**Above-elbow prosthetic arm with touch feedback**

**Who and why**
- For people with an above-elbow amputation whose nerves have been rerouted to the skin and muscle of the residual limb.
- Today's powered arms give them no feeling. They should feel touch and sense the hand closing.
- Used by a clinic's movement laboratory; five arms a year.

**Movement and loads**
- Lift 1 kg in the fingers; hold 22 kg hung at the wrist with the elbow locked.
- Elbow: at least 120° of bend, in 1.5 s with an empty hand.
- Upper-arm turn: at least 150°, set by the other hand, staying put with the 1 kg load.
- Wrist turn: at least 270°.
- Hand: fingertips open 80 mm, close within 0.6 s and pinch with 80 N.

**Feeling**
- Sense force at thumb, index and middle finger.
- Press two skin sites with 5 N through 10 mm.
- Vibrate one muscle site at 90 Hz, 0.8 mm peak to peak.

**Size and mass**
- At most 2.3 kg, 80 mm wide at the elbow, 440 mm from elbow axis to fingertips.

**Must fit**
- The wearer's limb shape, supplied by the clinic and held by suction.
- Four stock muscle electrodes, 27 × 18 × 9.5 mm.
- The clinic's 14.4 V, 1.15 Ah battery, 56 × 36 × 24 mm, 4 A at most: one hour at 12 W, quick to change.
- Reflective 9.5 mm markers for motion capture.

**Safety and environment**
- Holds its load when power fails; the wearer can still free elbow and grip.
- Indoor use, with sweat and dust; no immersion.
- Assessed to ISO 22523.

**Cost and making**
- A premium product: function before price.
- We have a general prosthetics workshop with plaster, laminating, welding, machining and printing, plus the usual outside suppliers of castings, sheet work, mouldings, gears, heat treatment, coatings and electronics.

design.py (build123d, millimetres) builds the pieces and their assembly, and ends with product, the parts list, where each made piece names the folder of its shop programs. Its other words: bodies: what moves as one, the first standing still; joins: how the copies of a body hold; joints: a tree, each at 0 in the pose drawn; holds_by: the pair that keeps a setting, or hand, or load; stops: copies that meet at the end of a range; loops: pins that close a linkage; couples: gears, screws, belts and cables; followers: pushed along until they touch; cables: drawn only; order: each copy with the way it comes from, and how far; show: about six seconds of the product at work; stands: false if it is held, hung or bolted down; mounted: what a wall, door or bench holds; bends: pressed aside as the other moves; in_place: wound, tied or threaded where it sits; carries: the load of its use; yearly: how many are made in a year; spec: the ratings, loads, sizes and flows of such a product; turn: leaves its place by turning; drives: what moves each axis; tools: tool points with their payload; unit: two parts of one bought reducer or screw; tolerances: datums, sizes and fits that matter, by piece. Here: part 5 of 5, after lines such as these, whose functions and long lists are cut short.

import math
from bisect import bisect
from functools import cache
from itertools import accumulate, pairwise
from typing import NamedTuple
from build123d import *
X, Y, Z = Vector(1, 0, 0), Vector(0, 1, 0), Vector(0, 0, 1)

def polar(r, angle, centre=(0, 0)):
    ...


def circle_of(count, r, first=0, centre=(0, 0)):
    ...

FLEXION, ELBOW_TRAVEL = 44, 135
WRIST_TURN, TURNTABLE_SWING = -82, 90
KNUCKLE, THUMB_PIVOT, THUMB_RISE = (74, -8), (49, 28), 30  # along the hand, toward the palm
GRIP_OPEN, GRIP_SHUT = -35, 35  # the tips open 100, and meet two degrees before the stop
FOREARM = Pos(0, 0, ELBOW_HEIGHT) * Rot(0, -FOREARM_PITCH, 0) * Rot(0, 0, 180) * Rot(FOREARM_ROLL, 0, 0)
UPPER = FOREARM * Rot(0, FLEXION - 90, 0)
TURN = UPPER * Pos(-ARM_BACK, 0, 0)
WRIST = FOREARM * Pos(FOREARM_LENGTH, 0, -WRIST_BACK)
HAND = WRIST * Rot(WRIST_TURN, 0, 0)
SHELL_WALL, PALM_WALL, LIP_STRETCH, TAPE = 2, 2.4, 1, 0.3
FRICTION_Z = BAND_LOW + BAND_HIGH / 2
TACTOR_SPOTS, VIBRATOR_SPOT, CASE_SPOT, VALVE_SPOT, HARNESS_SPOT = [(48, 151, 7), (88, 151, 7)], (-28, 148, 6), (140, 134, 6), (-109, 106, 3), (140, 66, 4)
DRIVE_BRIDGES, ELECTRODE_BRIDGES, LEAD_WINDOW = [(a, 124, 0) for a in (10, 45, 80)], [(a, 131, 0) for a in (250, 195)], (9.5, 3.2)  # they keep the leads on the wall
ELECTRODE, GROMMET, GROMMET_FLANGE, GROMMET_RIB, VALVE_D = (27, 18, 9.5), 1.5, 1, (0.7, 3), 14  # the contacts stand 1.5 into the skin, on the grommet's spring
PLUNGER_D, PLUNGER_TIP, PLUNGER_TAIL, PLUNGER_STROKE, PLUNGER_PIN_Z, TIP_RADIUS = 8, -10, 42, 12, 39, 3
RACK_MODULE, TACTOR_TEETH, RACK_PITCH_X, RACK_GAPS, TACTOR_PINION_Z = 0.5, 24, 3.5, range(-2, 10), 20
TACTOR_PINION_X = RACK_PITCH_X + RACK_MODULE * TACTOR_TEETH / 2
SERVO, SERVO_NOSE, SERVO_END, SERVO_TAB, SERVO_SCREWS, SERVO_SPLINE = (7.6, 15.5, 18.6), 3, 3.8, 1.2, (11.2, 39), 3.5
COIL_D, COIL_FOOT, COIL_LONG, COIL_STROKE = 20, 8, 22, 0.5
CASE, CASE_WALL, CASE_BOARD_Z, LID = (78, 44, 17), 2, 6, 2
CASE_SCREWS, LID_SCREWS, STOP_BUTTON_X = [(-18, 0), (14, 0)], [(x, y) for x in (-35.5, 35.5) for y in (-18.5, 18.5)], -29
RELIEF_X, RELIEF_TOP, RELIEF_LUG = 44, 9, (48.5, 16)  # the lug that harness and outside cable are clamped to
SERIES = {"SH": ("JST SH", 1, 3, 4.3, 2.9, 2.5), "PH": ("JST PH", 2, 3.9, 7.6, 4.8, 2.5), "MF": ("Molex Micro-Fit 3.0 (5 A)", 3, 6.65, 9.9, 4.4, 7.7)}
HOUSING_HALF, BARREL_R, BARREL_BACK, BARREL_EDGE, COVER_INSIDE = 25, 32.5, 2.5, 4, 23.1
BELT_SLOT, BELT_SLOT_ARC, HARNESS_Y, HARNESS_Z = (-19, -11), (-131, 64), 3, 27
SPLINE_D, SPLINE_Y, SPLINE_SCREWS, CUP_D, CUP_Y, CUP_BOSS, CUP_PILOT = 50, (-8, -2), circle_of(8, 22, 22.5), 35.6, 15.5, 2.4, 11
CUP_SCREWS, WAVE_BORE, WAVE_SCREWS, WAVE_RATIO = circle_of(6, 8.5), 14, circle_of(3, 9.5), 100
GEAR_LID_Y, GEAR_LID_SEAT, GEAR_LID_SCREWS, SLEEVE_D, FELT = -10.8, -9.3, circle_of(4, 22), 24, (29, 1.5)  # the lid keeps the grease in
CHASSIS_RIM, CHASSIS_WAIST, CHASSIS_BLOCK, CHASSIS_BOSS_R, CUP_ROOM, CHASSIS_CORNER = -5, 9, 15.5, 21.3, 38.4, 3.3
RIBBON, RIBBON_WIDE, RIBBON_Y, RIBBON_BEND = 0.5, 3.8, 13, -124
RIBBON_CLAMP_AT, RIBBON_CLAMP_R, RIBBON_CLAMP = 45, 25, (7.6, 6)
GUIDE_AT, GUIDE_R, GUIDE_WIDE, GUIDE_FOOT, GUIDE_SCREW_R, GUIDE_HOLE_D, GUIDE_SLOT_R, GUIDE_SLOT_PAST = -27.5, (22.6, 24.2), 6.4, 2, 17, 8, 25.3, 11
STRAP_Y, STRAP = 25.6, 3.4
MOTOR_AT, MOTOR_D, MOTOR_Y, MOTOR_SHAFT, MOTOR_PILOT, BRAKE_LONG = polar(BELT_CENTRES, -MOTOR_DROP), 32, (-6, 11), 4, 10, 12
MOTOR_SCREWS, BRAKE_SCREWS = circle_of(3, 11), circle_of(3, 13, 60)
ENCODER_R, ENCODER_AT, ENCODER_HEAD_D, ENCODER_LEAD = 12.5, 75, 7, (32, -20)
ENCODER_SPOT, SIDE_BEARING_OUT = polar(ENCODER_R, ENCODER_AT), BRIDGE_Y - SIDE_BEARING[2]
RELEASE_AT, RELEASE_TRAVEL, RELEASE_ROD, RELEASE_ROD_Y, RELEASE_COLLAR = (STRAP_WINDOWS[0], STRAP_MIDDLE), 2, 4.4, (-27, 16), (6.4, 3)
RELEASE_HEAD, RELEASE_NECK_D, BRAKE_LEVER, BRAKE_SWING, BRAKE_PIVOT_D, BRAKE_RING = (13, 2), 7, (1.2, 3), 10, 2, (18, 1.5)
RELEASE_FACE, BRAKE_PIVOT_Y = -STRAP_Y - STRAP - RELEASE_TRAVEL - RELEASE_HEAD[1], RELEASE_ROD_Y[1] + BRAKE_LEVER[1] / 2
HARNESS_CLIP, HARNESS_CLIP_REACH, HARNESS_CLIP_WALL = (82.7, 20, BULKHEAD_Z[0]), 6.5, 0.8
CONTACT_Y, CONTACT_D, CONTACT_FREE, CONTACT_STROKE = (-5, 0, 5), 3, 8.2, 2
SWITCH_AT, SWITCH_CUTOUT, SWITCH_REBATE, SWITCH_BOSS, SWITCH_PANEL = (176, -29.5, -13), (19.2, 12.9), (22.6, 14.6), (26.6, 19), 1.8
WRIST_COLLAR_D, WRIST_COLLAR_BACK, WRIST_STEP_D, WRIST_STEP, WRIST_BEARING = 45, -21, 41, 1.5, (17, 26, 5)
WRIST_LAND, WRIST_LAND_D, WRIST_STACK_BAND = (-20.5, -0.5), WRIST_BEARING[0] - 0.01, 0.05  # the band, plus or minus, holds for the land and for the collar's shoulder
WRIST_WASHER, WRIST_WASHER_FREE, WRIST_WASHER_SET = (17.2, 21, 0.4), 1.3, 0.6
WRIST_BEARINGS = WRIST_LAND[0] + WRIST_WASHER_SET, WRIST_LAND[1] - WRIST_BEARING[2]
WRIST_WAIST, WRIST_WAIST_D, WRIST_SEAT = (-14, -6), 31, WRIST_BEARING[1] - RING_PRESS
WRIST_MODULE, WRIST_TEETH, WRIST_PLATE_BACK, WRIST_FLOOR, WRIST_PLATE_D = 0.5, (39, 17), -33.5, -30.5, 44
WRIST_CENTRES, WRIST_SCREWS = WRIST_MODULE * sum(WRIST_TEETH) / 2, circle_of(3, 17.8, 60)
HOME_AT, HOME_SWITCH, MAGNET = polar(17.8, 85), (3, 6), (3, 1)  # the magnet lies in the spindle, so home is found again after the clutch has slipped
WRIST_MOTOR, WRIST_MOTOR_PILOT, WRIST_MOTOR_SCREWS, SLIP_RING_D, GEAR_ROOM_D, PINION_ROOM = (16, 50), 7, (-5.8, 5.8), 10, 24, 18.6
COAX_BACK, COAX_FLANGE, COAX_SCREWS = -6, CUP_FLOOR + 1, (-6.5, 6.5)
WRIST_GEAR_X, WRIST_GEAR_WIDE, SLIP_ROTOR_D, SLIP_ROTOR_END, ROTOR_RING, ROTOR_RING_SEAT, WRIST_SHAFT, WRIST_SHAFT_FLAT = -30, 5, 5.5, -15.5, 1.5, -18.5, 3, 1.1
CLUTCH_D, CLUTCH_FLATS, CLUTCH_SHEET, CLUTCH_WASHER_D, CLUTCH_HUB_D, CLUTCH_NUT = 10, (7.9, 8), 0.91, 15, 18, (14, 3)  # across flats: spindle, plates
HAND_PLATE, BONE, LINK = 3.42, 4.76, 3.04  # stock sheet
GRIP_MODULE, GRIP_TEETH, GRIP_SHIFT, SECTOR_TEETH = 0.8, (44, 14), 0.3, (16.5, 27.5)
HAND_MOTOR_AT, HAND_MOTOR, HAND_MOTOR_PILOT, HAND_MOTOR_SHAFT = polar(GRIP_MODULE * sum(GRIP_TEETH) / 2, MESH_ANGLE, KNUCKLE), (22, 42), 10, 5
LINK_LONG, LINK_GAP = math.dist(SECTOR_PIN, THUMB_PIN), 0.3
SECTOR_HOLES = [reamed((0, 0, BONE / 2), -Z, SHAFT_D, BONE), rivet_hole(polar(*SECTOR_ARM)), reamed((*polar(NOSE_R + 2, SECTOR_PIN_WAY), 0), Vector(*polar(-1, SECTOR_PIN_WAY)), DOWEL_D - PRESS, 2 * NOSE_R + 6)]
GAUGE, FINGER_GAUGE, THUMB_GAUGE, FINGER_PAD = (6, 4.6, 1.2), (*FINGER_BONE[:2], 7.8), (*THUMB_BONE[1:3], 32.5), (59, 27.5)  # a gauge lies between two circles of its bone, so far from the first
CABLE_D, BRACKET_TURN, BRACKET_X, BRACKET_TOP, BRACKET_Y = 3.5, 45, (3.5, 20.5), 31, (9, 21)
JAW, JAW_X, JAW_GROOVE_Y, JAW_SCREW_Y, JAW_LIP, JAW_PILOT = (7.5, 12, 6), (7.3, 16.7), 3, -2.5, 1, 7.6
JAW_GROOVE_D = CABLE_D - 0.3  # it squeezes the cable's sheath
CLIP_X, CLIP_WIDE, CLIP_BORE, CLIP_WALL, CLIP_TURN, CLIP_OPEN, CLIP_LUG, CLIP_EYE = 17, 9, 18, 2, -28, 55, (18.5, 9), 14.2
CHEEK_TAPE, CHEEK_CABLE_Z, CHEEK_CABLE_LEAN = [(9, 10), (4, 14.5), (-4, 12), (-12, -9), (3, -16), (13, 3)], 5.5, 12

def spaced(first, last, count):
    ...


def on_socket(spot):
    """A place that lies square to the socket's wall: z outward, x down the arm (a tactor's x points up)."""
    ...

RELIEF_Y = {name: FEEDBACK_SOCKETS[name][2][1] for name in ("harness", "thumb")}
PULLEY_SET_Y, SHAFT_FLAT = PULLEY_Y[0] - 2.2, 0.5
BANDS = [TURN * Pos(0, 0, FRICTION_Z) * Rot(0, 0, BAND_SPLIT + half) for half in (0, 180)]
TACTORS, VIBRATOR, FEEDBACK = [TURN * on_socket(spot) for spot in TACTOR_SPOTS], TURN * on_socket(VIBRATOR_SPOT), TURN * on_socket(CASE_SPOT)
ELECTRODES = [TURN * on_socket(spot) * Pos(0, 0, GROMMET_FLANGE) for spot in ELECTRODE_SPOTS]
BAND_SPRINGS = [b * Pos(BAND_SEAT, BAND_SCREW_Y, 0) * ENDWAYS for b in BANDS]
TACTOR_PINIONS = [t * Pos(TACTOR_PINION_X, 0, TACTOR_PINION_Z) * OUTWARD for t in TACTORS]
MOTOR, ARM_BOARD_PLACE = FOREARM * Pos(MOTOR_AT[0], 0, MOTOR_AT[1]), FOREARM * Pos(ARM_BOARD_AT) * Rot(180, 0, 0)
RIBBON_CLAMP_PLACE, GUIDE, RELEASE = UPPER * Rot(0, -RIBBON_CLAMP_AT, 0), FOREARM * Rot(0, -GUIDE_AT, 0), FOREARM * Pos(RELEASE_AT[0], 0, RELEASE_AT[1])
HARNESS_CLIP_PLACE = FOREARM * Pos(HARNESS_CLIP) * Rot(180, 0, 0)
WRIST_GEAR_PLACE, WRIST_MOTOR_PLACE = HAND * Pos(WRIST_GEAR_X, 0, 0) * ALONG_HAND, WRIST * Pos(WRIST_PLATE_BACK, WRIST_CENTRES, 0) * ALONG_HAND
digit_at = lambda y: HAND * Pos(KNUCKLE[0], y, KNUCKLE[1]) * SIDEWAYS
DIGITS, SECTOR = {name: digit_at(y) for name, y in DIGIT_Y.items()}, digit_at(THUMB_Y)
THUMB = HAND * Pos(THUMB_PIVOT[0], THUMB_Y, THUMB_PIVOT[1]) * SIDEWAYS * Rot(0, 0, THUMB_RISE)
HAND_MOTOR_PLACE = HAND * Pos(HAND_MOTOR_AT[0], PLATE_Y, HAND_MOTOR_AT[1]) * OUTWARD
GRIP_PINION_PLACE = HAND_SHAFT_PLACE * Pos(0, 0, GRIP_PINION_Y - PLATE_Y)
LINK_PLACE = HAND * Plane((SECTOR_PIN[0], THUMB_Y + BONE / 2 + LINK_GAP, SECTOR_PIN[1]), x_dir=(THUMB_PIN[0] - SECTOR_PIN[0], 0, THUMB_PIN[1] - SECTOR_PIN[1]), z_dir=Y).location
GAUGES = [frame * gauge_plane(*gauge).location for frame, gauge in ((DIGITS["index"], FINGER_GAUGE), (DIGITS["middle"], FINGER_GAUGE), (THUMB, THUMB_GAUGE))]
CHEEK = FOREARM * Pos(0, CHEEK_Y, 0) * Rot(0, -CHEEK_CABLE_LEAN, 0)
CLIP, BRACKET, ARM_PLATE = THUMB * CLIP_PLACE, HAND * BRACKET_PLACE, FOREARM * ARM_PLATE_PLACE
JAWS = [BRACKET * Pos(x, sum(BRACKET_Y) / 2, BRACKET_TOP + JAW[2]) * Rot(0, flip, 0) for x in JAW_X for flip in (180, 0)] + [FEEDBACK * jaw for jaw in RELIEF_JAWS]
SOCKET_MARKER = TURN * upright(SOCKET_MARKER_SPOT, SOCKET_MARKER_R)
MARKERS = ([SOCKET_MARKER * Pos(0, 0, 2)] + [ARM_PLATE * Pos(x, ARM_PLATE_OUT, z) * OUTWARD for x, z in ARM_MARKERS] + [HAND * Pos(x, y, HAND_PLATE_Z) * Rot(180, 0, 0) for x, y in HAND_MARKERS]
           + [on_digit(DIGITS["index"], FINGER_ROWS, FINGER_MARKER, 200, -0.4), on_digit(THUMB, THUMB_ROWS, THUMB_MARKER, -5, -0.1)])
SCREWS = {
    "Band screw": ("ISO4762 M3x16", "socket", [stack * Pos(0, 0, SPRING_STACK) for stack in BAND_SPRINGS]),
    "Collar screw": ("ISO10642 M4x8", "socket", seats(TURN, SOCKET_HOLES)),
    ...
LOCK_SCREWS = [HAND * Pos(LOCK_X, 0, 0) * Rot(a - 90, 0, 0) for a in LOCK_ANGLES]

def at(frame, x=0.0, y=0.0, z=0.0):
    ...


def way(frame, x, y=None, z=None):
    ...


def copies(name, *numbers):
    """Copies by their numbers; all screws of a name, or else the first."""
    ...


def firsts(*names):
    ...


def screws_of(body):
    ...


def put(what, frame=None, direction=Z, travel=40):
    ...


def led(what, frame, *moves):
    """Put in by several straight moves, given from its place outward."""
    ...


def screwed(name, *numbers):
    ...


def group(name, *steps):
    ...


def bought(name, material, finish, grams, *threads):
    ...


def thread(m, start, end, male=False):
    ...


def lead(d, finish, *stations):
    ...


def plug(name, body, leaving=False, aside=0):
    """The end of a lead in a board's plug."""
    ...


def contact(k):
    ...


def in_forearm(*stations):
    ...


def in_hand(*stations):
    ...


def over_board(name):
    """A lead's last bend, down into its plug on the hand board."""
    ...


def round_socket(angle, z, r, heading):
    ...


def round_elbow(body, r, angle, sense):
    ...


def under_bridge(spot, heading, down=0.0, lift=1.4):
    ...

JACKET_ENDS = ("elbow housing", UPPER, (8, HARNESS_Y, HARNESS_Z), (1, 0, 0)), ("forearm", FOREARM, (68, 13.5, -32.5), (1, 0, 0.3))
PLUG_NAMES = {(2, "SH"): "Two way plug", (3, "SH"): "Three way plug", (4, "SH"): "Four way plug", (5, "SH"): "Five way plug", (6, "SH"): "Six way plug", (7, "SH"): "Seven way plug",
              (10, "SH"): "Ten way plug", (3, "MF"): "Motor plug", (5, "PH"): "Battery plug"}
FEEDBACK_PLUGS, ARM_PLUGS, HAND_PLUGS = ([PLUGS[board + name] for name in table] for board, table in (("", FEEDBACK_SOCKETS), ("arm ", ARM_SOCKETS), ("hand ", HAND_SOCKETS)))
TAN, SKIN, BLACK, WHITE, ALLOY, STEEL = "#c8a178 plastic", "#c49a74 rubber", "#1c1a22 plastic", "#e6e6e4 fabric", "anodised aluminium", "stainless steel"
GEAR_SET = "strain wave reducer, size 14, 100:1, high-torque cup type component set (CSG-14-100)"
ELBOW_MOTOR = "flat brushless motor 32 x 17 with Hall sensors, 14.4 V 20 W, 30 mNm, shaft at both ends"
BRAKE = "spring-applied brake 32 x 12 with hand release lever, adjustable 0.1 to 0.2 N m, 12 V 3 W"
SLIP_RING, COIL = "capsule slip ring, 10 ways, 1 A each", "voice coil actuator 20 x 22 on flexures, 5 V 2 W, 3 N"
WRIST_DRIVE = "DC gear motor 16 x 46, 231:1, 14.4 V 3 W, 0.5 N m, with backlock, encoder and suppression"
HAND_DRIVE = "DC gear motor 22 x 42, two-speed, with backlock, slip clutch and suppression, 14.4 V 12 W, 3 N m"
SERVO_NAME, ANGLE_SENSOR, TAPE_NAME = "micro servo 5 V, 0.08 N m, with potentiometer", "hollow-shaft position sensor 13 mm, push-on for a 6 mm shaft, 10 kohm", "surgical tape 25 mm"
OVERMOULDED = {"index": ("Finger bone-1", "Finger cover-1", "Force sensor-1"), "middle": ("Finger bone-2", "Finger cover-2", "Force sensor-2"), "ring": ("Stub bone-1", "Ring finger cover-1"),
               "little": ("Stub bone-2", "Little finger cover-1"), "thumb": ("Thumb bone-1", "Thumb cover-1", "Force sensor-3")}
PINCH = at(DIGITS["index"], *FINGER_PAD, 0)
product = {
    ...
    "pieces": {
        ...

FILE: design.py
        "Stop button nut": bought("panel nut M10 x 0.75, 13 across flats", "brass C360", "zinc steel", 1.4, thread(10, (0, 0, 0), (0, 0, -2.5))),
        "Circular spline": bought(GEAR_SET, "ductile iron", "steel", 39, *(thread(3, (x, SPLINE_Y[0], z), (x, SPLINE_Y[1], z)) for x, z in GEAR_LID_SCREWS)),
        "Flexspline": bought(GEAR_SET, "alloy steel 42CrMo4", "steel", 18),  # ordered without pin holes, which are reamed with the axle's; the pilot centres it
        "Wave generator": bought(GEAR_SET, "bearing steel 100Cr6", "steel", 30, *(thread(2.5, (x, SPLINE_Y[0], z), (x, SPLINE_Y[1], z)) for x, z in WAVE_SCREWS)),  # ordered with a rigid, bored and tapped hub
        **{f"{name} bearing {ring} ring": {"bought": f"BEARING {number}"} for name, number in (("Main", 6805), ("Side", 688), ("Wrist", 6803), ("Pinion", 688)) for ring in ("outer", "inner")},
        **{f"Input bearing {ring} ring": bought("ball bearing MR128ZZ, 8 x 12 x 3.5", "bearing steel 100Cr6", "steel", 0.5) for ring in ("outer", "inner")},
        "Large pulley": bought("toothed pulley GT2, 48 teeth, bore 14, three bolt holes", "aluminium 6061-T6", "aluminium", 10),  # ordered with its bore and holes
        "Small pulley": bought("toothed pulley GT2, 16 teeth, bore 4", "aluminium 6061-T6", "aluminium", 3, thread(2, (MOTOR_SHAFT / 2, PULLEY_SET_Y, 0), (6.4, PULLEY_SET_Y, 0))),
        "Elbow belt": bought("toothed belt GT2, 188 x 6", "rubber CR", "black rubber", 1.5),
        "Elbow motor": bought(ELBOW_MOTOR, "aluminium 6061-T6", "steel", 48, *(thread(3, (x, MOTOR_Y[0], z), (x, MOTOR_Y[0] + 5.5, z)) for x, z in MOTOR_SCREWS), *(thread(2, (x, MOTOR_Y[1], z), (x, MOTOR_Y[1] - 5, z)) for x, z in BRAKE_SCREWS)),
        "Elbow rotor": bought(ELBOW_MOTOR, "stainless steel 420", "steel", 20),
        "Elbow brake": bought(BRAKE, "mild steel S235", "blackened steel", 50),
        "Elbow brake disc": bought(BRAKE, "mild steel S235", "steel", 5),
        "Elbow brake lever": bought(BRAKE, "mild steel S235", "zinc steel", 2.4),
        "Elbow encoder ring": bought("magnet ring for an off-axis encoder, 21 x 29 x 1.8", "mild steel S235", "blackened steel", 2.5),
        "Elbow encoder head": bought("magnetic encoder head 7 mm, analogue, 3.3 V", "PBT-GF30", BLACK, 0.3),
        "Felt ring": bought("felt sealing ring 24 x 29 x 1.5", "felt", "#d8d4c8 fabric", 0.1),
        "Harness clip": bought("nylon P-clip 3.2 mm", "PA6", "white plastic", 0.2),
        "Battery": bought("lithium-ion battery pack 14.4 V 1.15 Ah, keyed, with protection board, thermistor and pull tab", "ABS", "#2a4f8f plastic", 105),
        "Door pad": bought("self-adhesive foam pad 4 x 14 x 3", "foam", "black rubber", 0.1),
        "Battery contact": bought(f"spring-loaded battery contact pin {CONTACT_D} mm, {CONTACT_FREE} long when free, {CONTACT_STROKE} stroke, 5 A", "brass C360", "brass", 0.2),
        "Power switch": {"bought": "SWITCH rocker"},
        **{name: bought(f"{SERIES[series][0]} socket and keyed plug, {ways} ways", "PA6", "#efe9d8 plastic", round(0.05 * ways * SERIES[series][1] ** 2, 1)) for (ways, series), name in PLUG_NAMES.items()},
        "Wrist gearmotor": bought(WRIST_DRIVE, "stainless steel 304", "steel", 46, *(thread(2, (0, z, 0), (0, z, -4.8)) for z in WRIST_MOTOR_SCREWS)),
        "Wrist motor shaft": bought(WRIST_DRIVE, "stainless steel 420", "steel", 1),
        "Wrist wave washer": bought(f"wave spring washer {' x '.join(map(str, WRIST_WASHER))}, one turn with a gap, three waves, {WRIST_WASHER_FREE} free, 90 N/mm", "spring steel", "blackened steel", 0.35),
        "Clutch disc spring": bought("disc spring DIN 2093 A 20, 20 x 10.2 x 1.1, 1.55 free", "spring steel", "blackened steel", 2),
        "Clutch nut": bought("slotted ring nut M10 x 0.75, 14 x 3", "stainless steel 303", STEEL, 1.7, thread(CLUTCH_D, (0, 0, 0), (0, 0, CLUTCH_NUT[1]))),  # set with thread lock
        "Slip ring": bought(SLIP_RING, "PBT-GF30", BLACK, 4),
        "Slip ring rotor": bought(SLIP_RING, "PBT-GF30", "brass", 2),
        "Rotor drive ring": {"bought": "ORING 5x1.5"},  # squeezed between rotor and spindle, it is their yielding coupling
        "Home sensor": bought("Hall sensor 3 x 6, open collector, 3.3 V", "PBT-GF30", BLACK, 0.2),
        "Home magnet": {"bought": "MAGNET 3x1"},
        "Coaxial socket": bought("flanged coaxial wrist socket, 10 ways", "PBT-GF30", BLACK, 1),
        "Coaxial plug": bought("coaxial wrist plug, 10 ways, with board pins", "PBT-GF30", "brass", 3),
        "Lock screw": bought("ball-ended set screw M4 x 6", "stainless steel 304", STEEL, 0.4, thread(4, (0, 0, 22.7), (0, 0, 17.8), True)),
        "Hand gearmotor": bought(HAND_DRIVE, "stainless steel 304", "steel", 88, *(thread(2.5, (*spot, 0), (*spot, -6)) for spot in circle_of(3, 8.5, 60))),
        "Hand motor shaft": bought(HAND_DRIVE, "stainless steel 420", "steel", 4),
        "Force sensor": bought("strain gauge bridge with amplifier, 6 x 4.6, 3.3 V, to 4000 microstrain", "PET", "#b58a66 plastic", 0.1),  # it reads 0.2 to 120 N at the tip
        "Grip angle sensor": bought(ANGLE_SENSOR, "PBT-GF30", BLACK, 0.5),
        "Grip angle rotor": bought(ANGLE_SENSOR, "acetal (POM)", "white plastic", 0.1),
        "Thumb connector": bought("round connector 5 mm, 3 ways, keyed", "brass C360", "dark grey plastic", 1.5),
        "Marker": bought("reflective motion-capture marker 9.5 mm", "ABS", "#a9a7ad plastic", 0.5),
        "Marker base": bought("self-adhesive marker base 11.5 mm", "ABS", BLACK, 0.2),
        **{name: bought(f"{TAPE_NAME}, for the {name.lower().removesuffix(' tape')}", "fabric", WHITE, 0.3) for name in ("Narrow forearm tape", "Wide forearm tape", "Cheek tape", "Finger tape", "Thumb tape")},
        "Palm tape": bought(f"{TAPE_NAME}, translucent, for the palm", "fabric", "#d2bfa4 fabric", 0.3),
        **{name: {"bought": f"ISO2338 {size}"} for name, size in (("Plunger pin", "2x12"), ("Side plate dowel", "2.5x8"), ("Pinion bridge dowel", "2.5x14"), ("Wrist dowel", "2x6"), ("Drive pin", "3x6"))},
        **{name: bought(f"hardened dowel pin ISO 8734 {size}", "bearing steel 100Cr6", "steel", grams)
           for name, size, grams in (("Turntable stop pin", "4 x 8", 0.8), ("Grip stop pin", "4 x 36", 3.5), ("Flexspline dowel", "3 x 20", 1.1), ("Bone pin", "2 x 12", 0.3), ("Sector pin", "2.5 x 12", 0.5))},
        "Pinion pin": bought("slotted spring pin ISO 8752 2 x 10", "spring steel", "blackened steel", 0.1),
        **{name: {"bought": standard, **({"finish": "zinc steel"} if name == "Bracket screw" else {})} for name, (standard, _, _) in SCREWS.items()},
    },
    "bodies": {
        "socket": firsts("Socket"),
        **{f"tactor pinion {k}": [f"Tactor pinion-{k}", f"Servo spline-{k}"] for k in (1, 2)},
        **{f"tactor plunger {k}": [f"Tactor plunger-{k}", f"Plunger pin-{k}"] for k in (1, 2)},
        "vibrator tip": firsts("Voice coil shaft", "Vibrator tip"),
        "elbow housing": firsts("Elbow chassis", "Turntable", "Thrust washer", "Pilot bush", "Turntable stop pin", "Elbow side plate", "Outer elbow cover", "Inner elbow cover", "Circular spline", "Main bearing outer ring", "Side bearing outer ring",
                                "Elbow encoder ring", "Gear lid", "Felt ring", "Ribbon clamp") + copies("Side plate dowel", 1, 2) + screws_of("elbow housing"),
        "forearm": firsts("Forearm shell", "Elbow axle", "Main bearing inner ring", "Side bearing inner ring", "Flexspline", "Clamp ring", "Bearing spacer", "Bearing shim", "Elbow belt", "Elbow motor", "Elbow brake",
                          "Outer strap", "Inner strap", "Belt guard", "Ribbon guide", "Harness clip", "Elbow encoder head", "Motor bracket", "Battery tray", "Arm board", "Battery", "Battery door", "Power switch",
                          "Wrist collar", "Wrist motor plate", "Wrist bridge", "Wrist bush", "Wrist dowel", "Home sensor", "Wrist gearmotor", "Slip ring", "Forearm marker plate", "Narrow forearm tape", "Wide forearm tape", "Cheek tape")
        + copies("Flexspline dowel", 1, 2, 3) + copies("Input bearing inner ring", 1, 2) + copies("Cheek rim", 1, 2) + copies("Door pad", 1, 2) + copies("Battery contact", 1, 2, 3) + copies("Wrist bearing outer ring", 1, 2) + copies("Marker", 2, 3, 4, 5) + ARM_PLUGS + screws_of("forearm"),
        "wave generator": firsts("Wave generator", "Input sleeve", "Large pulley") + copies("Input bearing outer ring", 1, 2) + screws_of("wave generator"),
        "elbow rotor": firsts("Elbow rotor", "Small pulley", "Elbow brake disc") + screws_of("elbow rotor"),
        "release": firsts("Release rod", "Release button") + screws_of("release"),
        "brake lever": firsts("Elbow brake lever"),
        "wrist rotor": firsts("Wrist motor shaft", "Wrist pinion"),
        "hand": firsts("Wrist spindle", "Wrist wave washer", "Wrist gear", "Clutch disc spring", "Clutch washer", "Clutch nut", "Slip ring rotor", "Rotor drive ring", "Home magnet", "Drive pin", "Coaxial socket", "Coaxial plug", "Hand board", "Hand plug", "Drive plate", "Hand side plate", "Hand gearmotor", "Palm cover", "Cable bracket",
                       "Thumb axle", "Pinion bush", "Pinion bridge", "Pinion bearing outer ring", "Grip angle sensor", "Hand marker plate", "Palm tape") + copies("Wrist bearing inner ring", 1, 2) + copies("Lock screw", 1, 2, 3)
        + copies("Clutch plate", 1, 2) + copies("Finger bush", 1, 2) + copies("Grip stop pin", 1, 2) + copies("Pinion bridge dowel", 1, 2) + copies("Cable jaw", 1, 2, 3, 4) + copies("Marker", 6, 7, 8) + HAND_PLUGS + screws_of("hand"),
        "hand rotor": firsts("Hand motor shaft", "Grip pinion", "Pinion pin", "Pinion bearing inner ring"),
        "fingers": firsts("Finger shaft", "Finger sector", "Sector pin", "Ring finger cover", "Little finger cover", "Link pin", "Grip angle rotor", "Knuckle cover", "Finger tape") + copies("Finger bone", 1, 2)
        + copies("Finger cover", 1, 2) + copies("Force sensor", 1, 2) + copies("Stub bone", 1, 2) + copies("Bone pin", 1, 2, 3, 4) + ["Marker-9"],
        "thumb": firsts("Thumb bone", "Thumb cover", "Thumb bush", "Thumb clip", "Thumb connector", "Thumb tape") + ["Link pin-2", "Force sensor-3", "Marker-10"] + screws_of("thumb"),
        "thumb link": firsts("Thumb link"),
    },
    "joins": [
        ["Socket collar-1", "Socket-1", "glue"], ["Suction valve-1", "Socket-1", "glue"], *([f"Electrode grommet-{k}", "Socket-1", "glue"] for k in (1, 2, 3, 4)),
        *([f"Electrode-{k}", f"Electrode grommet-{k}", "snap"] for k in (1, 2, 3, 4)),
        *([f"Friction band-{k}", "Socket collar-1", "clamp"] for k in (1, 2)), ["Voice coil-1", "Vibrator bracket-1", "clamp"],
        *([f"Tactor pinion-{k}", f"Servo spline-{k}", "press"] for k in (1, 2)),  # the servo's splines bite into the acetal
        *([f"Plunger pin-{k}", f"Tactor plunger-{k}", "press"] for k in (1, 2)),
        *([copy, "Feedback board-1", "solder"] for copy in FEEDBACK_PLUGS), *([copy, "Arm board-1", "solder"] for copy in ARM_PLUGS),  # only the socket is soldered, and its plug pulls out
        ["Turntable stop pin-1", "Turntable-1", "press"], ["Pilot bush-1", "Turntable-1", "press"], *([f"Side plate dowel-{k}", "Elbow chassis-1", "press"] for k in (1, 2)),
        ["Main bearing outer ring-1", "Elbow chassis-1", "press"], ["Felt ring-1", "Gear lid-1", "glue"], ["Elbow encoder ring-1", "Elbow side plate-1", "glue"],
        *([f"Input bearing outer ring-{k}", "Input sleeve-1", "press"] for k in (1, 2)), *([f"Wrist bearing outer ring-{k}", "Wrist collar-1", "press"] for k in (1, 2)),
        *([f"Flexspline dowel-{k}", copy, "press"] for k in (1, 2, 3) for copy in firsts("Outer strap", "Elbow axle", "Flexspline")), ["Elbow encoder head-1", "Inner strap-1", "glue"],
        ["Cheek rim-1", "Outer strap-1", "glue"], ["Cheek rim-2", "Inner strap-1", "glue"], *([f"Battery contact-{k}", "Battery tray-1", "glue"] for k in (1, 2, 3)), ["Battery door-1", "Battery tray-1", "snap"],
        *([f"Door pad-{k}", "Battery door-1", "glue"] for k in (1, 2)), ["Power switch-1", "Forearm shell-1", "snap"],
        ["Wrist bush-1", "Wrist motor plate-1", "press"], ["Wrist dowel-1", "Wrist motor plate-1", "press"], ["Home sensor-1", "Wrist collar-1", "glue"], ["Home magnet-1", "Wrist spindle-1", "glue"],
        ["Slip ring rotor-1", "Rotor drive ring-1", "press"], ["Rotor drive ring-1", "Wrist spindle-1", "press"],
        ["Drive pin-1", "Wrist spindle-1", "press"], *([copy, "Hand board-1", "solder"] for copy in ["Coaxial plug-1", *HAND_PLUGS]), ["Grip angle rotor-1", "Finger shaft-1", "press"], ["Pinion bearing outer ring-1", "Pinion bridge-1", "press"],
        *([f"{pin}-{k}", copy, "press"] for pin, mate in (("Pinion bridge dowel", "Pinion bridge"), ("Grip stop pin", "Hand side plate")) for k in (1, 2) for copy in firsts("Drive plate", mate)),
        ["Finger bush-1", "Drive plate-1", "press"], ["Pinion bush-1", "Drive plate-1", "press"], ["Finger bush-2", "Hand side plate-1", "press"], ["Pinion pin-1", "Grip pinion-1", "press"], ["Sector pin-1", "Finger sector-1", "press"],
        *([f"Bone pin-{k}", copy, "press"] for k, copy in enumerate(copies("Finger bone", 1, 2) + copies("Stub bone", 1, 2), 1)),
        *([cover, bone, "overmould"] for bone, cover, *_ in OVERMOULDED.values()), ["Thumb bush-1", "Thumb bone-1", "press"], ["Link pin-1", "Finger sector-1", "stake"], ["Link pin-2", "Thumb bone-1", "stake"],
        ["Thumb clip-1", "Thumb cover-1", "clamp"],  # the clip is rigid, and the rubber in it is squeezed
        *([f"Force sensor-{k}", copy, "glue"] for k, copy in enumerate(copies("Finger bone", 1, 2) + firsts("Thumb bone"), 1)),
        # Markers and their plates sit on double-sided tape and are meant to pull off; the tapes stick by themselves
        ["Marker base-1", "Socket-1", "glue"], ["Marker-1", "Marker base-1", "glue"], *([f"Marker-{k}", "Forearm marker plate-1", "glue"] for k in (2, 3, 4, 5)),
        *([f"Marker-{k}", "Hand marker plate-1", "glue"] for k in (6, 7, 8)), ["Marker-9", "Finger cover-1", "glue"], ["Marker-10", "Thumb tape-1", "glue"],
        ["Forearm marker plate-1", "Forearm shell-1", "glue"], ["Narrow forearm tape-1", "Forearm marker plate-1", "glue"], ["Wide forearm tape-1", "Forearm marker plate-1", "glue"], ["Cheek tape-1", "Forearm shell-1", "glue"],
        ["Hand marker plate-1", "Palm cover-1", "glue"], ["Palm tape-1", "Palm cover-1", "glue"], ["Finger tape-1", "Finger cover-1", "glue"], ["Thumb tape-1", "Thumb cover-1", "glue"],
    ],
    "joints": [
        {"name": "upper arm turn", "type": "hinge", "on": "socket", "moves": "elbow housing", "at": at(TURN, z=FRICTION_Z), "axis": way(TURN, Z), "range": [-TURNTABLE_SWING, TURNTABLE_SWING],
         "holds_by": ["Friction band-1", "Turntable-1"]},  # it is turned by the other hand, at 7.6 N m
        {"name": "elbow", "type": "hinge", "on": "elbow housing", "moves": "forearm", "at": at(FOREARM), "axis": way(FOREARM, -Y), "range": [-FLEXION, ELBOW_TRAVEL - FLEXION]},
        {"name": "wave generator", "type": "hinge", "on": "forearm", "moves": "wave generator", "at": at(FOREARM, y=-9), "axis": way(FOREARM, -Y)},
        {"name": "elbow rotor", "type": "hinge", "on": "forearm", "moves": "elbow rotor", "at": at(MOTOR), "axis": way(FOREARM, -Y)},
        {"name": "release", "type": "slide", "on": "forearm", "moves": "release", "at": at(RELEASE), "axis": way(FOREARM, Y), "range": [0, RELEASE_TRAVEL]},
        {"name": "brake lever", "type": "hinge", "on": "forearm", "moves": "brake lever", "at": at(MOTOR, y=BRAKE_PIVOT_Y), "axis": way(FOREARM, -Z), "range": [0, BRAKE_SWING]},
        {"name": "wrist", "type": "hinge", "on": "forearm", "moves": "hand", "at": at(WRIST, -10), "axis": way(WRIST, X), "range": [-180, 180]},  # counted from the home sensor; endless without the outside cable
        {"name": "wrist rotor", "type": "hinge", "on": "forearm", "moves": "wrist rotor", "at": at(WRIST_MOTOR_PLACE), "axis": way(WRIST, X)},
        {"name": "grip", "type": "hinge", "on": "hand", "moves": "fingers", "at": at(digit_at(0)), "axis": way(HAND, -Y), "range": [GRIP_OPEN, GRIP_SHUT]},
        {"name": "hand rotor", "type": "hinge", "on": "hand", "moves": "hand rotor", "at": at(HAND_MOTOR_PLACE), "axis": way(HAND, -Y)},
        {"name": "thumb", "type": "hinge", "on": "hand", "moves": "thumb", "at": at(THUMB, z=-2), "axis": way(HAND, Y)},
        {"name": "thumb link", "type": "hinge", "on": "fingers", "moves": "thumb link", "at": at(LINK_PLACE, z=LINK / 2), "axis": way(HAND, Y)},
        *({"name": f"tactor {k}", "type": "hinge", "on": "socket", "moves": f"tactor pinion {k}", "at": at(t), "axis": way(t, -Z), "range": [0, math.degrees(2 * PLUNGER_STROKE / RACK_MODULE / TACTOR_TEETH)]} for k, t in enumerate(TACTOR_PINIONS, 1)),
        *({"name": f"plunger {k}", "type": "slide", "on": "socket", "moves": f"tactor plunger {k}", "at": at(t, z=10), "axis": way(t, -Z), "range": [0, PLUNGER_STROKE]} for k, t in enumerate(TACTORS, 1)),
        {"name": "vibrator", "type": "slide", "on": "socket", "moves": "vibrator tip", "at": at(VIBRATOR, z=COIL_FOOT + 2), "axis": way(VIBRATOR, -Z), "range": [-COIL_STROKE, COIL_STROKE]},
    ],
    "stops": [
        *({"joint": "upper arm turn", "at": end, "between": ["Turntable stop pin-1", "Socket collar-1"]} for end in (-TURNTABLE_SWING, TURNTABLE_SWING)),
        *({"joint": "elbow", "at": end - FLEXION, "between": ["Inner strap-1", "Elbow side plate-1"]} for end in (0, ELBOW_TRAVEL)),
        {"joint": "release", "at": 0, "between": firsts("Release rod", "Belt guard")}, {"joint": "release", "at": RELEASE_TRAVEL, "between": firsts("Release button", "Inner strap")},
        *({"joint": "grip", "at": end, "between": ["Finger bone-2", f"Grip stop pin-{k}"]} for k, end in enumerate((GRIP_OPEN, GRIP_SHUT), 1)),
        *({"joint": f"plunger {k}", "at": end, "between": [f"Plunger pin-{k}", f"Tactor housing-{k}"]} for k in (1, 2) for end in (0, PLUNGER_STROKE)),
        *({"joint": "vibrator", "at": end, "between": ["Voice coil shaft-1", "Voice coil-1"]} for end in (-COIL_STROKE, COIL_STROKE)),
    ],
    "followers": [{"joint": "brake lever", "between": firsts("Elbow brake lever", "Release rod"), "toward": -1}],  # the brake's own springs push it back
    "bends": [[f"Tactor diaphragm-{k}", f"Tactor plunger-{k}"] for k in (1, 2)],
    "loops": [{"between": ["thumb link", "thumb"], "at": at(LINK_PLACE, LINK_LONG, 0, LINK / 2), "axis": way(HAND, Y)}],
    "couples": [
        {"follows": "wave generator", "drive": "elbow", "ratio": -WAVE_RATIO - 1, "between": ["Wave generator-1", "Flexspline-1"], "unit": True},
        {"follows": "elbow rotor", "drive": "wave generator", "between": ["Small pulley-1", "Large pulley-1"], "belt": "Elbow belt-1"},
        {"follows": "wrist rotor", "drive": "wrist", "ratio": -WRIST_TEETH[0] / WRIST_TEETH[1], "between": ["Wrist pinion-1", "Wrist gear-1"]},
        {"follows": "hand rotor", "drive": "grip", "ratio": -GRIP_TEETH[0] / GRIP_TEETH[1], "between": ["Grip pinion-1", "Finger sector-1"]},
        *({"follows": f"plunger {k}", "drive": f"tactor {k}", "ratio": math.radians(RACK_MODULE * TACTOR_TEETH / 2), "between": [f"Tactor plunger-{k}", f"Tactor pinion-{k}"]} for k in (1, 2)),
    ],
    # Rated: elbow 30 mNm x 303 x 0.65, wrist 0.5 N m x 39/17 x 0.9. Peak: elbow 71 mNm at the bridge's current limit; grip 3 N m x 44/14 x 0.95, which is 100 N at the pads.
    "drives": [
        {"joint": "elbow", "by": ["Elbow motor-1", "Elbow rotor-1"], "rated": 5.9, "peak": 14, "speed": 113, "brake": True},
        {"joint": "wrist", "by": ["Wrist gearmotor-1", "Wrist motor shaft-1"], "rated": 1.0, "peak": 1.5, "speed": 80, "brake": True},  # the brake is a backlock
        {"joint": "grip", "by": ["Hand gearmotor-1", "Hand motor shaft-1"], "rated": 6, "peak": 8.9, "speed": 150, "brake": True},  # speed in high gear, torque in low; the brake is a backlock
        *({"joint": f"tactor {k}", "by": [f"Tactor servo-{k}", f"Servo spline-{k}"], "rated": 0.035, "peak": 0.08, "speed": 600} for k in (1, 2)),
        {"joint": "vibrator", "by": ["Voice coil-1", "Voice coil shaft-1"], "rated": 3, "peak": 3, "speed": 280},
    ],
    "tools": [{"on": "Finger cover-1", "at": PINCH, "payload_kg": 1}],
    # Rails. Battery 14.4 V, 4 A at most: contacts, power switch, battery plug (two ways a pole), 5 A fuse and a shunt on the arm board.
    #   Harness, brake and logic take 0.8 A. By the shunt the controller holds the bridges to the other 3.2 A, which is all three at their rated torque (1.7 + 0.6 + 0.9), or any one at its peak.
    #   Motor rail 14.4 V, switched on the arm board by the stop button: elbow motor (three-phase bridge, motor lead and 5 A plug, 1.7 A rated; 3.9 A in the phases for two seconds at stall, 2.2 A from the pack),
    #   brake (low-side switch, brake lead, 0.25 A), wrist gearmotor (H-bridge, wrist lead, 0.6 A), hand gearmotor (H-bridge, hand lead, slip ring, coaxial plug, hand board, two ways a pole, 0.9 A rated, 1.8 A at most).
    #   The stop line also turns off the brake's switch and the elbow's bridge directly, and is read by the controller; so the brake sets even while a sinking forearm feeds the motor rail.
    #   3.3 V from the arm board's converter: Hall sensors, elbow encoder, the wrist's encoder and home sensor; through slip ring and hand board, the grip's angle sensor and the gauges of index and middle finger.
    #   The harness takes 14.4 V, 0.5 A, the serial line and the stop line to the feedback board, whose converter gives 5 V, 1.5 A: four electrodes, and behind the stop button two servos and the voice coil's H-bridge.
    #   The thumb's gauge reaches the feedback board by the outside cable, which slides in the cheek's tape: its loop behind the elbow gives the slack for turntable and wrist.
    "cables": [
        lead(CABLE_D, "#d9d8d2 plastic", ("thumb", CLIP, (CLIP_EYE, 0, -6), (0, 0, -1)), ("thumb", CLIP, (CLIP_EYE + 1, 7, -10), (0, 1, -0.3)), ("hand", BRACKET, (44, 21, 29), (-1, -0.1, 0.3)),
             ("hand", JAWS[3], (JAW[0] / 2 + 1, JAW_GROOVE_Y, 0), (-1, 0, 0)), ("hand", JAWS[1], (-JAW[0] / 2 - 1, JAW_GROOVE_Y, 0), (-1, 0, 0)),
             ("forearm", FOREARM, (150, 36, 8), (-1, 0.02, 0)), ("forearm", FOREARM, (85, 37.5, 9), (-1, 0, 0)), ("forearm", FOREARM, (45, 37, 9.5), (-1, -0.03, -0.02)),
             *(("forearm", CHEEK, (x, CABLE_D / 2, CHEEK_CABLE_Z), (-1, 0, 0)) for x in (13, -9)), ("forearm", FOREARM, (-36, 35, -12), (-1, 0.05, -0.6)),
             round_socket(160, 14, 75, (1, -0.1, 0.9)), round_socket(148, 50, 83, (-0.5, -0.5, 1)), ("socket", FEEDBACK, (RELIEF_LUG[0] + 1, RELIEF_Y["thumb"], RELIEF_TOP), (-1, 0, 0)), plug("thumb", "socket")),
        lead(0.9, "#b58a66 plastic", ("thumb", GAUGES[2], (-GAUGE[0] / 2, 0, 0.7), (-1, -0.3, 0)), ("thumb", GAUGES[2], (-GAUGE[0] / 2 - 2.6, -8, 0.8), (0, -1, 0.3)),
             ("thumb", THUMB, (CLIP_X + CLIP_WIDE + 4, 12, 4), (0.5, 0.4, -1)), ("thumb", CLIP, (CLIP_EYE, 0, CLIP_WIDE + 1), (0, 0, -1))),
        *(lead(0.9, "#b58a66 plastic", ("fingers", gauge, (-GAUGE[0] / 2, 0, 0.7), (-1, -0.6, 0.6)), ("fingers", gauge, (-GAUGE[0] / 2 - 0.5, -5, 1.6), (0, -1, 0)), ("fingers", digit_at(y + 3), (5, 7.6, 0), (0, 0, 1)),
               *in_hand(((68, y, -3.5), (-1, 0, -0.2)), ((61, y, -2.8), (-1, 0, 0.8)), ((50, y + 2, 3.5), (-1, 0.3, 0.5))), *over_board(name))
          for gauge, y, name in zip(GAUGES, (1, -1), ("index", "middle"))),
        lead(1.2, "grey rubber", *in_hand(((KNUCKLE[0] - 4.6, -12.4, KNUCKLE[1] + 4.6), (-1, 0.2, 0)), ((61, -11, -2.6), (-1, 0.2, 0.8)), ((50, -8, 4), (-1, 0.3, 0.5))), *over_board("angle")),
        lead(2, "black rubber", *in_hand(((HAND_MOTOR_AT[0] - 7.8, -23, HAND_MOTOR_AT[1] - 7.8), (-1, 0.1, -0.6)), ((36.5, -16, -21.5), (-0.3, 1, -0.15)), ((34.6, -8, -22), (0, 1, 0))), plug("hand motor", "hand")),
        # The slip ring's wires are soldered to the coaxial socket in front of the spindle, and their slack is coiled in its bore.
        lead(2, "black rubber", ("hand", HAND, (SLIP_ROTOR_END, 0, 0), (1, 0.6, 0)),
             *(("hand", HAND, (x, *polar(2.8, 90 * k)), (0.15, *polar(1, 90 * k + 90))) for k, x in enumerate(spaced(SLIP_ROTOR_END + 2, COAX_BACK - 2, 9))), ("hand", HAND, (COAX_BACK, 0, 0), (1, -0.6, 0))),
        # The hand's and the wrist's lead lie in long hairpins, so that the shell slides forward until their plugs can be reached; the switch's leads let it come out of the shell.
        lead(2.4, "black rubber", ("forearm", WRIST, (-50, 0, 0), (-1, 0, 0)),
             *in_forearm(((185, 2, -24), (-0.3, 0.2, -1)), ((170, 7, -36), (-1, 0.1, -0.15)), ((112, 8, -38), (-1, 0, 0)), ((104, 0, -39), (0, -1, 0)), ((112, -8, -38), (1, 0, 0)), ((168, -7.5, -36), (1, 0, 0.05)),
                         ((176, -2, -32.5), (0, 1, 0.6))), plug("arm hand", "forearm")),
        *(lead(d, colour, *first, *in_forearm(((158, y - 1, -7), (-1, 0.05, 0)), ((106, y, -7), (-1, 0, 0)), ((98.5, y, -14.5), (0, 0, -1)), ((106, y, -22), (1, 0, 0)), ((165, y - 2.5, -22), (1, -0.1, 0)),
                                              ((171.5, y - 6, -25.5), (0, -1, -0.9))), plug("arm wrist", "forearm", aside=aside))
          for d, colour, y, aside, first in ((1.8, "black rubber", 24.5, 1, [("forearm", WRIST, (-76, *polar(WRIST_MOTOR[0] / 2, 35, (WRIST_CENTRES, 0))), (-1, 0.6, 0.1))]),
                                             (1, "grey rubber", 26, -2, [*(("forearm", WRIST, (x, *HOME_AT), (-1, 0, 0)) for x in (-HOME_SWITCH[1], WRIST_PLATE_BACK - 4)),
                                                                         ("forearm", WRIST, (-62, 19, 10), (-1, 0.4, -0.2))]))),
        lead(1.3, "red rubber", contact(0), *in_forearm(((177, -2, 1), (1, 0, 0.5)), ((187, -1, -4), (0, 0, -1)), ((178, -3, -11), (-1, -0.4, -0.2)), ((SWITCH_AT[0] - 3.5, SWITCH_AT[1] + 17, SWITCH_AT[2]), (0, -1, 0)))),
        lead(1.3, "red rubber", *in_forearm(((SWITCH_AT[0] + 3.5, SWITCH_AT[1] + 17, SWITCH_AT[2]), (0, 1, 0)), ((186, -6, -17), (1, 0, -0.4)), ((193, -10, -24), (0, -0.6, -1)), ((182, -13, -28), (-1, 0, -0.1))),
             plug("arm battery", "forearm", aside=-3)),
        lead(1, "yellow rubber", contact(1), ("forearm", FOREARM, (170, -3, -17), (0.3, -0.6, -1)), ("forearm", FOREARM, (172, -9, -25), (-0.1, -0.4, -1)), plug("arm battery", "forearm")),
        lead(1.3, "black rubber", contact(2), ("forearm", FOREARM, (169, 0.5, -18), (0.4, -0.8, -1)), ("forearm", FOREARM, (174, -11, -25), (-0.1, -0.5, -1)), plug("arm battery", "forearm", aside=3)),
        lead(2.6, "black rubber", ("forearm", MOTOR, (8, 0, -13.8), (1, 0, -0.8)), plug("arm motor", "forearm")),
        lead(1.6, "grey rubber", ("forearm", MOTOR, (10, -4, -12.5), (1, -0.2, -1)), plug("arm sensors", "forearm", aside=-1)),
        lead(1.2, "blue rubber", ("forearm", MOTOR, (3, 13, -15.7), (0.4, 0, -1)), ("forearm", FOREARM, (72, 2, -32), (0.5, -1, 0)), ("forearm", FOREARM, (81, -9, -32), (1, -0.2, 0.2)), plug("arm sensors", "forearm", aside=-4)),
        lead(1.2, "grey rubber", ("forearm", FOREARM, (ENCODER_SPOT[0], -STRAP_Y - STRAP, ENCODER_SPOT[1]), (1, -0.5, -0.6)), *in_forearm(((14, -30.2, 0), (1, 0, -1.3)), ((28, -30.4, -17.5), (1, 0, -1)),
             ((ENCODER_LEAD[0], -STRAP_Y - STRAP / 2, ENCODER_LEAD[1]), (0.3, 1, -0.2)), ((47, -22.5, -25), (1, 0.1, -0.3)), ((70, -17, -30), (1, 0.1, 0))), plug("arm sensors", "forearm", aside=3)),
        # The harness is one six-way ribbon from plug to plug. It is rolled up in a round jacket as far as the chassis, lies flat through the elbow's rolling loop, and has a jacket again in its clip.
        lead(CABLE_D, "black rubber", plug("harness", "socket", True), ("socket", FEEDBACK, (RELIEF_LUG[0] + 1, RELIEF_Y["harness"], RELIEF_TOP), (1, 0, 0)), round_socket(HARNESS_SPOT[0], HARNESS_SPOT[1], 36, (-1, 0, -0.15)),
             ("elbow housing", TURN, (-2, HARNESS_Y, 42), (0, 0, -1)), JACKET_ENDS[0]),

        lead(RIBBON, "grey rubber", JACKET_ENDS[0], ("elbow housing", UPPER, (14, 6.5, 27.5), (0.5, 1, 0)), ("elbow housing", UPPER, (13, 12.5, 23.5), (-0.4, 0.3, -1)),
             *(round_elbow("elbow housing", CHASSIS_BOSS_R + RIBBON / 2, a, -1) for a in spaced(RIBBON_CLAMP_AT + 10, RIBBON_BEND, 7)),
             *(round_elbow("forearm", BARREL_R - BARREL_BACK - SHELL_WALL - RIBBON / 2, RIBBON_BEND + a, 1) for a in (0, 20)),
             *(("forearm", GUIDE, (GUIDE_R[1] + RIBBON / 2, y, z), heading) for y, z, heading in ((RIBBON_Y, -GUIDE_WIDE / 2, (0, 0, 1)), (RIBBON_Y + 3, 0, (0, 1, 0)), (STRAP_Y + 2, 0, (0, 1, 0)))),
             *in_forearm(((26, 29.8, -12.5), (1, 0, 0)), ((34, 29.8, -12.5), (1, 0, 0)), ((38, 27, -13.5), (0.2, -1, -0.3)), ((40, 24.5, -20), (0.3, 0, -1)), ((52, 18, -33), (1, -0.5, -0.3))), JACKET_ENDS[1]),
        lead(CABLE_D, "black rubber", JACKET_ENDS[1],
             *(("forearm", HARNESS_CLIP_PLACE, (x, HARNESS_CLIP_REACH, HARNESS_CLIP_WALL + JAW_GROOVE_D / 2), (1, 0, 0)) for x in (-3, 3)), plug("arm harness", "forearm")),
        lead(1.2, "red rubber", ("socket", FEEDBACK, (STOP_BUTTON_X, 3, CASE[2] + LID - 7.5), (0, 0, -1)), ("socket", FEEDBACK, (STOP_BUTTON_X - 4, 1.5, 6), (-1, -0.6, 0)), plug("stop", "socket")),
        *(lead(0.9, colour, ("socket", place, (TACTOR_PINION_X + side, 15, TACTOR_PINION_Z - SERVO_END), (0, 0, -1)), ("socket", place, (-8, 14 + side, -5), (-1, 0, -0.1)),
               *(under_bridge(spot, 1, 3 - 3 * k + side) for spot in DRIVE_BRIDGES[k:]), plug(f"tactor {k}", "socket", aside=side - SERIES["SH"][1] / 2))
          for k, place in enumerate(TACTORS, 1) for side, colour in ((-1, "brown rubber"), (0, "red rubber"), (1, "orange rubber"))),
        *(lead(1, colour, ("socket", VIBRATOR, (*polar(COIL_D / 2, 150 + 6 * side), COIL_FOOT + COIL_LONG - 4), (-1, 0.6, 0)), ("socket", VIBRATOR, (-14 - side, 16, 9), (0.2, 0.4, -1)),
               ("socket", VIBRATOR, (4, 20 + side, -8), (1, 0.1, -0.2)), *(under_bridge(spot, 1, 2.7 - side) for spot in DRIVE_BRIDGES), plug("vibrator", "socket", aside=-side))
          for side, colour in ((0.6, "red rubber"), (-0.6, "black rubber"))),
        *(lead(1.4, "grey rubber", ("socket", place, (end * (ELECTRODE[0] / 2 + GROMMET), 0, 1), (end, -0.6, -0.2)), *(under_bridge(spot, -1, down) for spot in ELECTRODE_BRIDGES[k > 2:]), plug(f"electrode {k}", "socket"))
          for k, (place, end, down) in enumerate(zip(ELECTRODES, (-1, 1, -1, 1), (0.8, -0.8, 2.6, -2.6)), 1)),
    ],
    "order": group(
        "arm",
        put("Elbow chassis-1"), put(firsts("Main bearing outer ring", "Main bearing inner ring"), UPPER, -Y, 50), put("Elbow axle-1", UPPER, -Y, 60), put(copies("Side plate dowel", 1, 2), UPPER, -Y, 10),
        put("Ribbon clamp-1", RIBBON_CLAMP_PLACE, X, 15), screwed("Ribbon clamp screw"),  # the harness is laid in now; its plug passes the cover's slot and the strap's holes
        put("Outer elbow cover-1", UPPER, Y, 50), screwed("Outer cover screw"), put("Flexspline-1", UPPER, -Y, 50), put("Outer strap-1", UPPER, Y, 15), put(copies("Flexspline dowel", 1, 2, 3), UPPER, Y, 25),
        put("Clamp ring-1", UPPER, -Y, 50), screwed("Flexspline screw"), put("Ribbon guide-1", UPPER, Y, 25), screwed("Ribbon guide screw"),
        put("Circular spline-1", UPPER, -Y), screwed("Spline screw"), group("gear lid", put("Gear lid-1"), put("Felt ring-1", UPPER, -Y, 10)),
        group("input", put("Input sleeve-1"), put(firsts("Input bearing outer ring", "Input bearing inner ring"), UPPER, -Y, 10), put("Bearing spacer-1", UPPER, Y, 20),
              put(["Input bearing outer ring-2", "Input bearing inner ring-2"], UPPER, Y, 10), put("Wave generator-1", UPPER, Y, 15), put("@gear lid", UPPER, -Y, 15), put("Large pulley-1", UPPER, -Y, 15), screwed("Pulley screw")),
        put("@input", UPPER, -Y), screwed("Gear lid screw"), put("Bearing shim-1", UPPER, -Y, 15),
        group("arm board", put("Arm board-1"), put(ARM_PLUGS, ARM_BOARD_PLACE, Z, 10)),
        group("forearm frame", put("Motor bracket-1"), put("Battery tray-1", FOREARM, X, 10), screwed("Tray screw"), put(copies("Battery contact", 1, 2, 3), FOREARM, X, 10), put("@arm board", FOREARM, -Z, 15), screwed("Arm board screw"),
              put(firsts("Elbow motor", "Elbow rotor"), FOREARM, Y, 50), screwed("Motor screw"), put(firsts("Elbow brake", "Elbow brake disc", "Elbow brake lever"), FOREARM, Y, 15), screwed("Brake screw"), put("Small pulley-1", FOREARM, -Y, 20),
              put("Pulley set screw-1", MOTOR, X, 8), put("Harness clip-1", FOREARM, -Z, 10), screwed("Harness clip screw")),
        put("@forearm frame", FOREARM, -Y, 60), screwed("Outer strap screw"),
        {"put": ["Elbow belt-1"], "in_place": "threaded"},  # laid over both pulleys; the motor is then drawn back and its screws are tightened
        group("guard", put("Belt guard-1"), put("Release rod-1", FOREARM, Y, 55)), put("@guard", FOREARM, -Y, 60), screwed("Guard screw"),
        group("side plate", put("Elbow side plate-1"), put(firsts("Side bearing outer ring", "Side bearing inner ring"), UPPER, Y, 10), put("Elbow encoder ring-1", UPPER, -Y, 10)),
        put("@side plate", UPPER, -Y, 20), screwed("Side plate screw"), put("Inner elbow cover-1", UPPER, -Y, 20), screwed("Inner cover screw"),
        group("inner strap", put("Inner strap-1"), put("Elbow encoder head-1", UPPER, -Y, 10)),
        put("@inner strap", UPPER, -Y, 20), screwed("Axle screw"), screwed("Inner strap screw"), put("Cheek rim-1", UPPER, Y, 10), put("Cheek rim-2", UPPER, -Y, 10),
        put("Turntable-1", TURN, Z, 10), screwed("Turntable screw"), put(firsts("Turntable stop pin", "Pilot bush", "Thrust washer"), TURN, Z, 10),
        group("wrist drive", put("Wrist motor plate-1"), put(firsts("Wrist bush", "Wrist dowel"), WRIST, X, 15), put(firsts("Wrist gearmotor", "Wrist motor shaft"), WRIST, -X, 20),
              screwed("Wrist motor screw"), put("Wrist pinion-1", WRIST, X, 15), put("Wrist bridge-1", WRIST, X, 15), put(firsts("Slip ring", "Slip ring rotor"), WRIST, -X, 55), screwed("Slip ring screw")),
        group("spindle", put("Wrist spindle-1"), put("Drive pin-1", WRIST, X, 20), put("Home magnet-1", WRIST, -X, 5)),
        group("wrist", put("Wrist collar-1"), put(firsts("Wrist bearing outer ring", "Wrist bearing inner ring"), WRIST, -X, 10), put(["Wrist bearing outer ring-2", "Wrist bearing inner ring-2"], WRIST, X, 10),
              put("Home sensor-1", WRIST, -X, 25), put("@spindle", WRIST, X, 35), [put(copy, WRIST, -X, 15) for copy in ("Wrist wave washer-1", "Clutch plate-1", "Clutch disc spring-1", "Clutch plate-2", "Wrist gear-1", "Clutch washer-1", "Clutch nut-1")],
              put("@wrist drive", WRIST, -X, 20), screwed("Wrist plate screw"), put("Rotor drive ring-1", WRIST, X, 40), put("Coaxial socket-1", WRIST, X, 25), screwed("Coaxial socket screw")),
        group("shell", put("Forearm shell-1"), put("@wrist", WRIST, X, 90), screwed("Cuff screw")),
        put("@shell", FOREARM, X, 210), screwed("Shell screw"), put("Power switch-1", FOREARM, -Y, 25), put("Release button-1", FOREARM, -Y, 15), screwed("Release screw"),
        group("pinion bridge", put("Pinion bridge-1"), put(firsts("Pinion bearing outer ring", "Pinion bearing inner ring"), HAND, Y, 10)),
        group("hand board", put("Hand board-1"), put(HAND_PLUGS, HAND, X, 10), put("Coaxial plug-1", HAND, -X, 10)),
        group("hand drive", put("Drive plate-1"), put(firsts("Finger bush", "Pinion bush"), HAND, Y, 10)), group("hand side", put("Hand side plate-1"), put("Finger bush-2", HAND, -Y, 10)),
        # The frame is pinned, and the reamer passes through both finger bushes again, before motor and angle sensor go in.
        group("hand frame", put("Hand plug-1"), put("@hand board", HAND, X, 40), screwed("Hand board screw"), put("@hand drive", HAND, Y, 10), screwed("Drive plate screw"),
              put("@hand side", HAND, -Y, 10), screwed("Hand plate screw"), put(copies("Grip stop pin", 1, 2), HAND, Y, 40)),
        *(group(name, put(bone), put(cover, HAND, X, 80), [put(gauge, HAND, -Y, 15) for gauge in gauges]) for name, (bone, cover, *gauges) in OVERMOULDED.items()),  # each cover is moulded round its bone
        group("thumb pivot", put("Thumb bush-1"), put("Thumb axle-1", HAND, Y, 20)),
        group("linkage", put("Thumb link-1"), put("Finger sector-1", HAND, -Y, 25), put("Link pin-1", HAND, Y, 25), put("@thumb", HAND, -Y, 40), put("Link pin-2", HAND, Y, 25), put("@thumb pivot", HAND, -Y, 25)),
        group("hand", put("@hand frame"), put(firsts("Hand gearmotor", "Hand motor shaft"), HAND, -Y, 55), screwed("Hand motor screw"),
              put("Grip pinion-1", HAND, Y, 20), led(firsts("Grip angle sensor", "Grip angle rotor"), HAND, 2 * Y, 25 * X), screwed("Angle sensor screw"),
              put("@middle", HAND, X, 30), put("@ring", HAND, X, 30), put("Finger shaft-1", HAND, -Y, 70), put("@linkage", HAND, Y, 40), screwed("Thumb axle screw"), put("Sector pin-1", SECTOR, -SECTOR_HOLES[2].along, 25),
              put("@pinion bridge", HAND, Y, 25), screwed("Pinion bridge screw"), put(copies("Pinion bridge dowel", 1, 2), HAND, Y, 20), put("Pinion pin-1", GRIP_PINION_PLACE, Y, 15),
              put("@index", HAND, Y, 25), put("@little", HAND, -Y, 25), put(copies("Bone pin", 1, 2, 3, 4), HAND, Z, 25),
              {**put("Knuckle cover-1", HAND, X + Z, 30), "turn": {"at": at(digit_at(0), 9, 80), "axis": way(HAND, -Y), "angle": 60}},  # slid down the fingers, along their curve
              put("Palm cover-1", HAND, -X, 110),  # pulled on from the wrist, and stretched over the thumb
              put("Thumb clip-1", THUMB, X, 55), put("Thumb connector-1", THUMB, X, 60), screwed("Clip screw")),
        put("@hand", HAND, X, 25), [put(f"Lock screw-{k}", place, Z, 15) for k, place in enumerate(LOCK_SCREWS, 1)],
        put("Cable bracket-1", BRACKET, Vector(0, 1, 1), 25), screwed("Bracket screw"), put(copies("Cable jaw", 1, 3), BRACKET, Z, 15), put(copies("Cable jaw", 2, 4), BRACKET, Z, 15), screwed("Jaw screw"),
        *(group(f"servo {k}", put([f"Tactor servo-{k}", f"Servo spline-{k}"]), put(f"Tactor pinion-{k}", t, -Y, 10)) for k, t in enumerate(TACTORS, 1)),
        *(group(f"tactor {k}", put(f"Tactor housing-{k}"), put(f"@servo {k}", t, Y, 15), screwed("Servo screw", 2 * k - 1, 2 * k), put(f"Tactor plunger-{k}", t, Z, 60), put(f"Plunger pin-{k}", t, -Y, 15),
                put(f"Tactor diaphragm-{k}", t, -Z, 20)) for k, t in enumerate(TACTORS, 1)),
        group("vibrator", put(firsts("Voice coil", "Voice coil shaft")), put("Vibrator tip-1", VIBRATOR, -Z, 10), put("Vibrator bracket-1", VIBRATOR, -Z, 40), screwed("Coil clamp screw")),
        group("feedback board", put("Feedback board-1"), put(FEEDBACK_PLUGS, FEEDBACK, Z, 10)),
        group("lid", put("Feedback lid-1"), put("Stop button-1", FEEDBACK, Z, 15), put("Stop button nut-1", FEEDBACK, -Z, 10)),
        group("socket", put("Socket-1"), put("Socket collar-1", TURN, -Z, 30), screwed("Collar screw"), put("Suction valve-1", TURN * on_socket(VALVE_SPOT), Z, 15),
              [put(f"{name}-{k}", place, Z, 15) for name in ("Electrode grommet", "Electrode") for k, place in enumerate(ELECTRODES, 1)],
              [put(f"@tactor {k}", t, Z, 20) for k, t in enumerate(TACTORS, 1)], screwed("Tactor screw"),
              put("Vibrator diaphragm-1", VIBRATOR, Z, 20), put("@vibrator", VIBRATOR, Z, 20), screwed("Vibrator screw"),
              put("Feedback case-1", FEEDBACK, Z, 10), screwed("Case screw"), put("@feedback board", FEEDBACK, Z, 20), screwed("Feedback board screw"), put("@lid", FEEDBACK, Z, 15), screwed("Lid screw"),
              put(copies("Cable jaw", 5, 6), FEEDBACK, Z, 15), screwed("Relief screw"), put(["Harness strap-1", *copies("Harness adjuster", 1, 2)], TURN, Z, 50), screwed("Harness screw")),
        put("@socket", TURN, Z, 20), put("Friction band-1", BANDS[0], X, 40), put("Friction band-2", BANDS[1], X, 40),
        [put(f"Band disc springs-{k}", place, Z, 20) for k, place in enumerate(BAND_SPRINGS, 1)], screwed("Band screw"),
        group("door", put("Battery door-1"), put(copies("Door pad", 1, 2), FOREARM, -Z, 10)), put("Battery-1", FOREARM, Z, 40), put("@door", FOREARM, Z, 25),
        put("Forearm marker plate-1", ARM_PLATE, Y, 20), put("Hand marker plate-1", HAND, -Z, 25), put("Marker base-1", SOCKET_MARKER, Z, 10),
        [{"put": firsts(name), "in_place": "wound"} for name in ("Narrow forearm tape", "Wide forearm tape", "Palm tape", "Finger tape", "Thumb tape")], put("Cheek tape-1", FOREARM, Y, 10),
        [put(f"Marker-{k}", place, Z, 8) for k, place in enumerate(MARKERS, 1)],
    )["steps"],
    "show": [
        {"move": {"elbow": -20, "wrist": 70, "grip": GRIP_OPEN, "upper arm turn": 12}, "seconds": 1.2},
        {"move": {"grip": GRIP_SHUT - 4, "tactor 1": 90, "tactor 2": 90, "vibrator": COIL_STROKE}, "seconds": 0.7},
        {"move": {"elbow": 60, "upper arm turn": -10, "vibrator": -COIL_STROKE}, "seconds": 1.2},
        {"move": {"wrist": -20, "vibrator": COIL_STROKE}, "seconds": 1.2},
        {"move": {"elbow": 0, "wrist": 0, "upper arm turn": 0, "vibrator": 0}, "seconds": 1.1},
        {"move": {"grip": 0, "tactor 1": 0, "tactor 2": 0}, "seconds": 0.6},
    ],
    # The locked elbow holds 22 kg at the wrist, 56 N m. The train's losses add to the brake, so each brake is set on its finished joint
    # until the forearm slips at 60 to 66 N m (0.135 N m x 303 / 0.65 = 63), under the gear's momentary limit of 70.
    "carries": [{"on": ["Wrist spindle-1"], "newtons": 216}],
    "spec": {"grams": 2050, "volts": 14.4, "watts": 12},
    "tolerances": {
        "Wrist spindle": {"general": "ISO 2768-mK", "datums": [[WRIST_LAND[1], 0, WRIST_LAND_D / 2 + 1], [sum(WRIST_LAND) / 2, 0, WRIST_LAND_D / 2]],
                          "features": [{"at": [WRIST_LAND[0], 0, WRIST_LAND_D / 2 - 2], "place": WRIST_STACK_BAND}, {"at": [sum(WRIST_LAND) / 2, 0, WRIST_LAND_D / 2], "size": "h6", "ra": 0.8}]},
        "Wrist collar": {"general": "ISO 2768-mK", "features": [{"at": [x, 0, WRIST_SEAT / 2 - 0.5], "place": WRIST_STACK_BAND / 2} for x in (WRIST_BEARINGS[0] + WRIST_BEARING[2], WRIST_BEARINGS[1])]},
        # These pairs leave their own set-ups without dowel holes. Each pair is clamped on its pilot, or on a mandrel through its bores, and drilled and reamed in one pass to one size.
        "together": [["Outer strap", "Elbow axle"], ["Hand side plate", "Drive plate"], ["Pinion bridge", "Drive plate"]],
    },
    "stands": False,
    "mounted": ["Socket-1"],
}
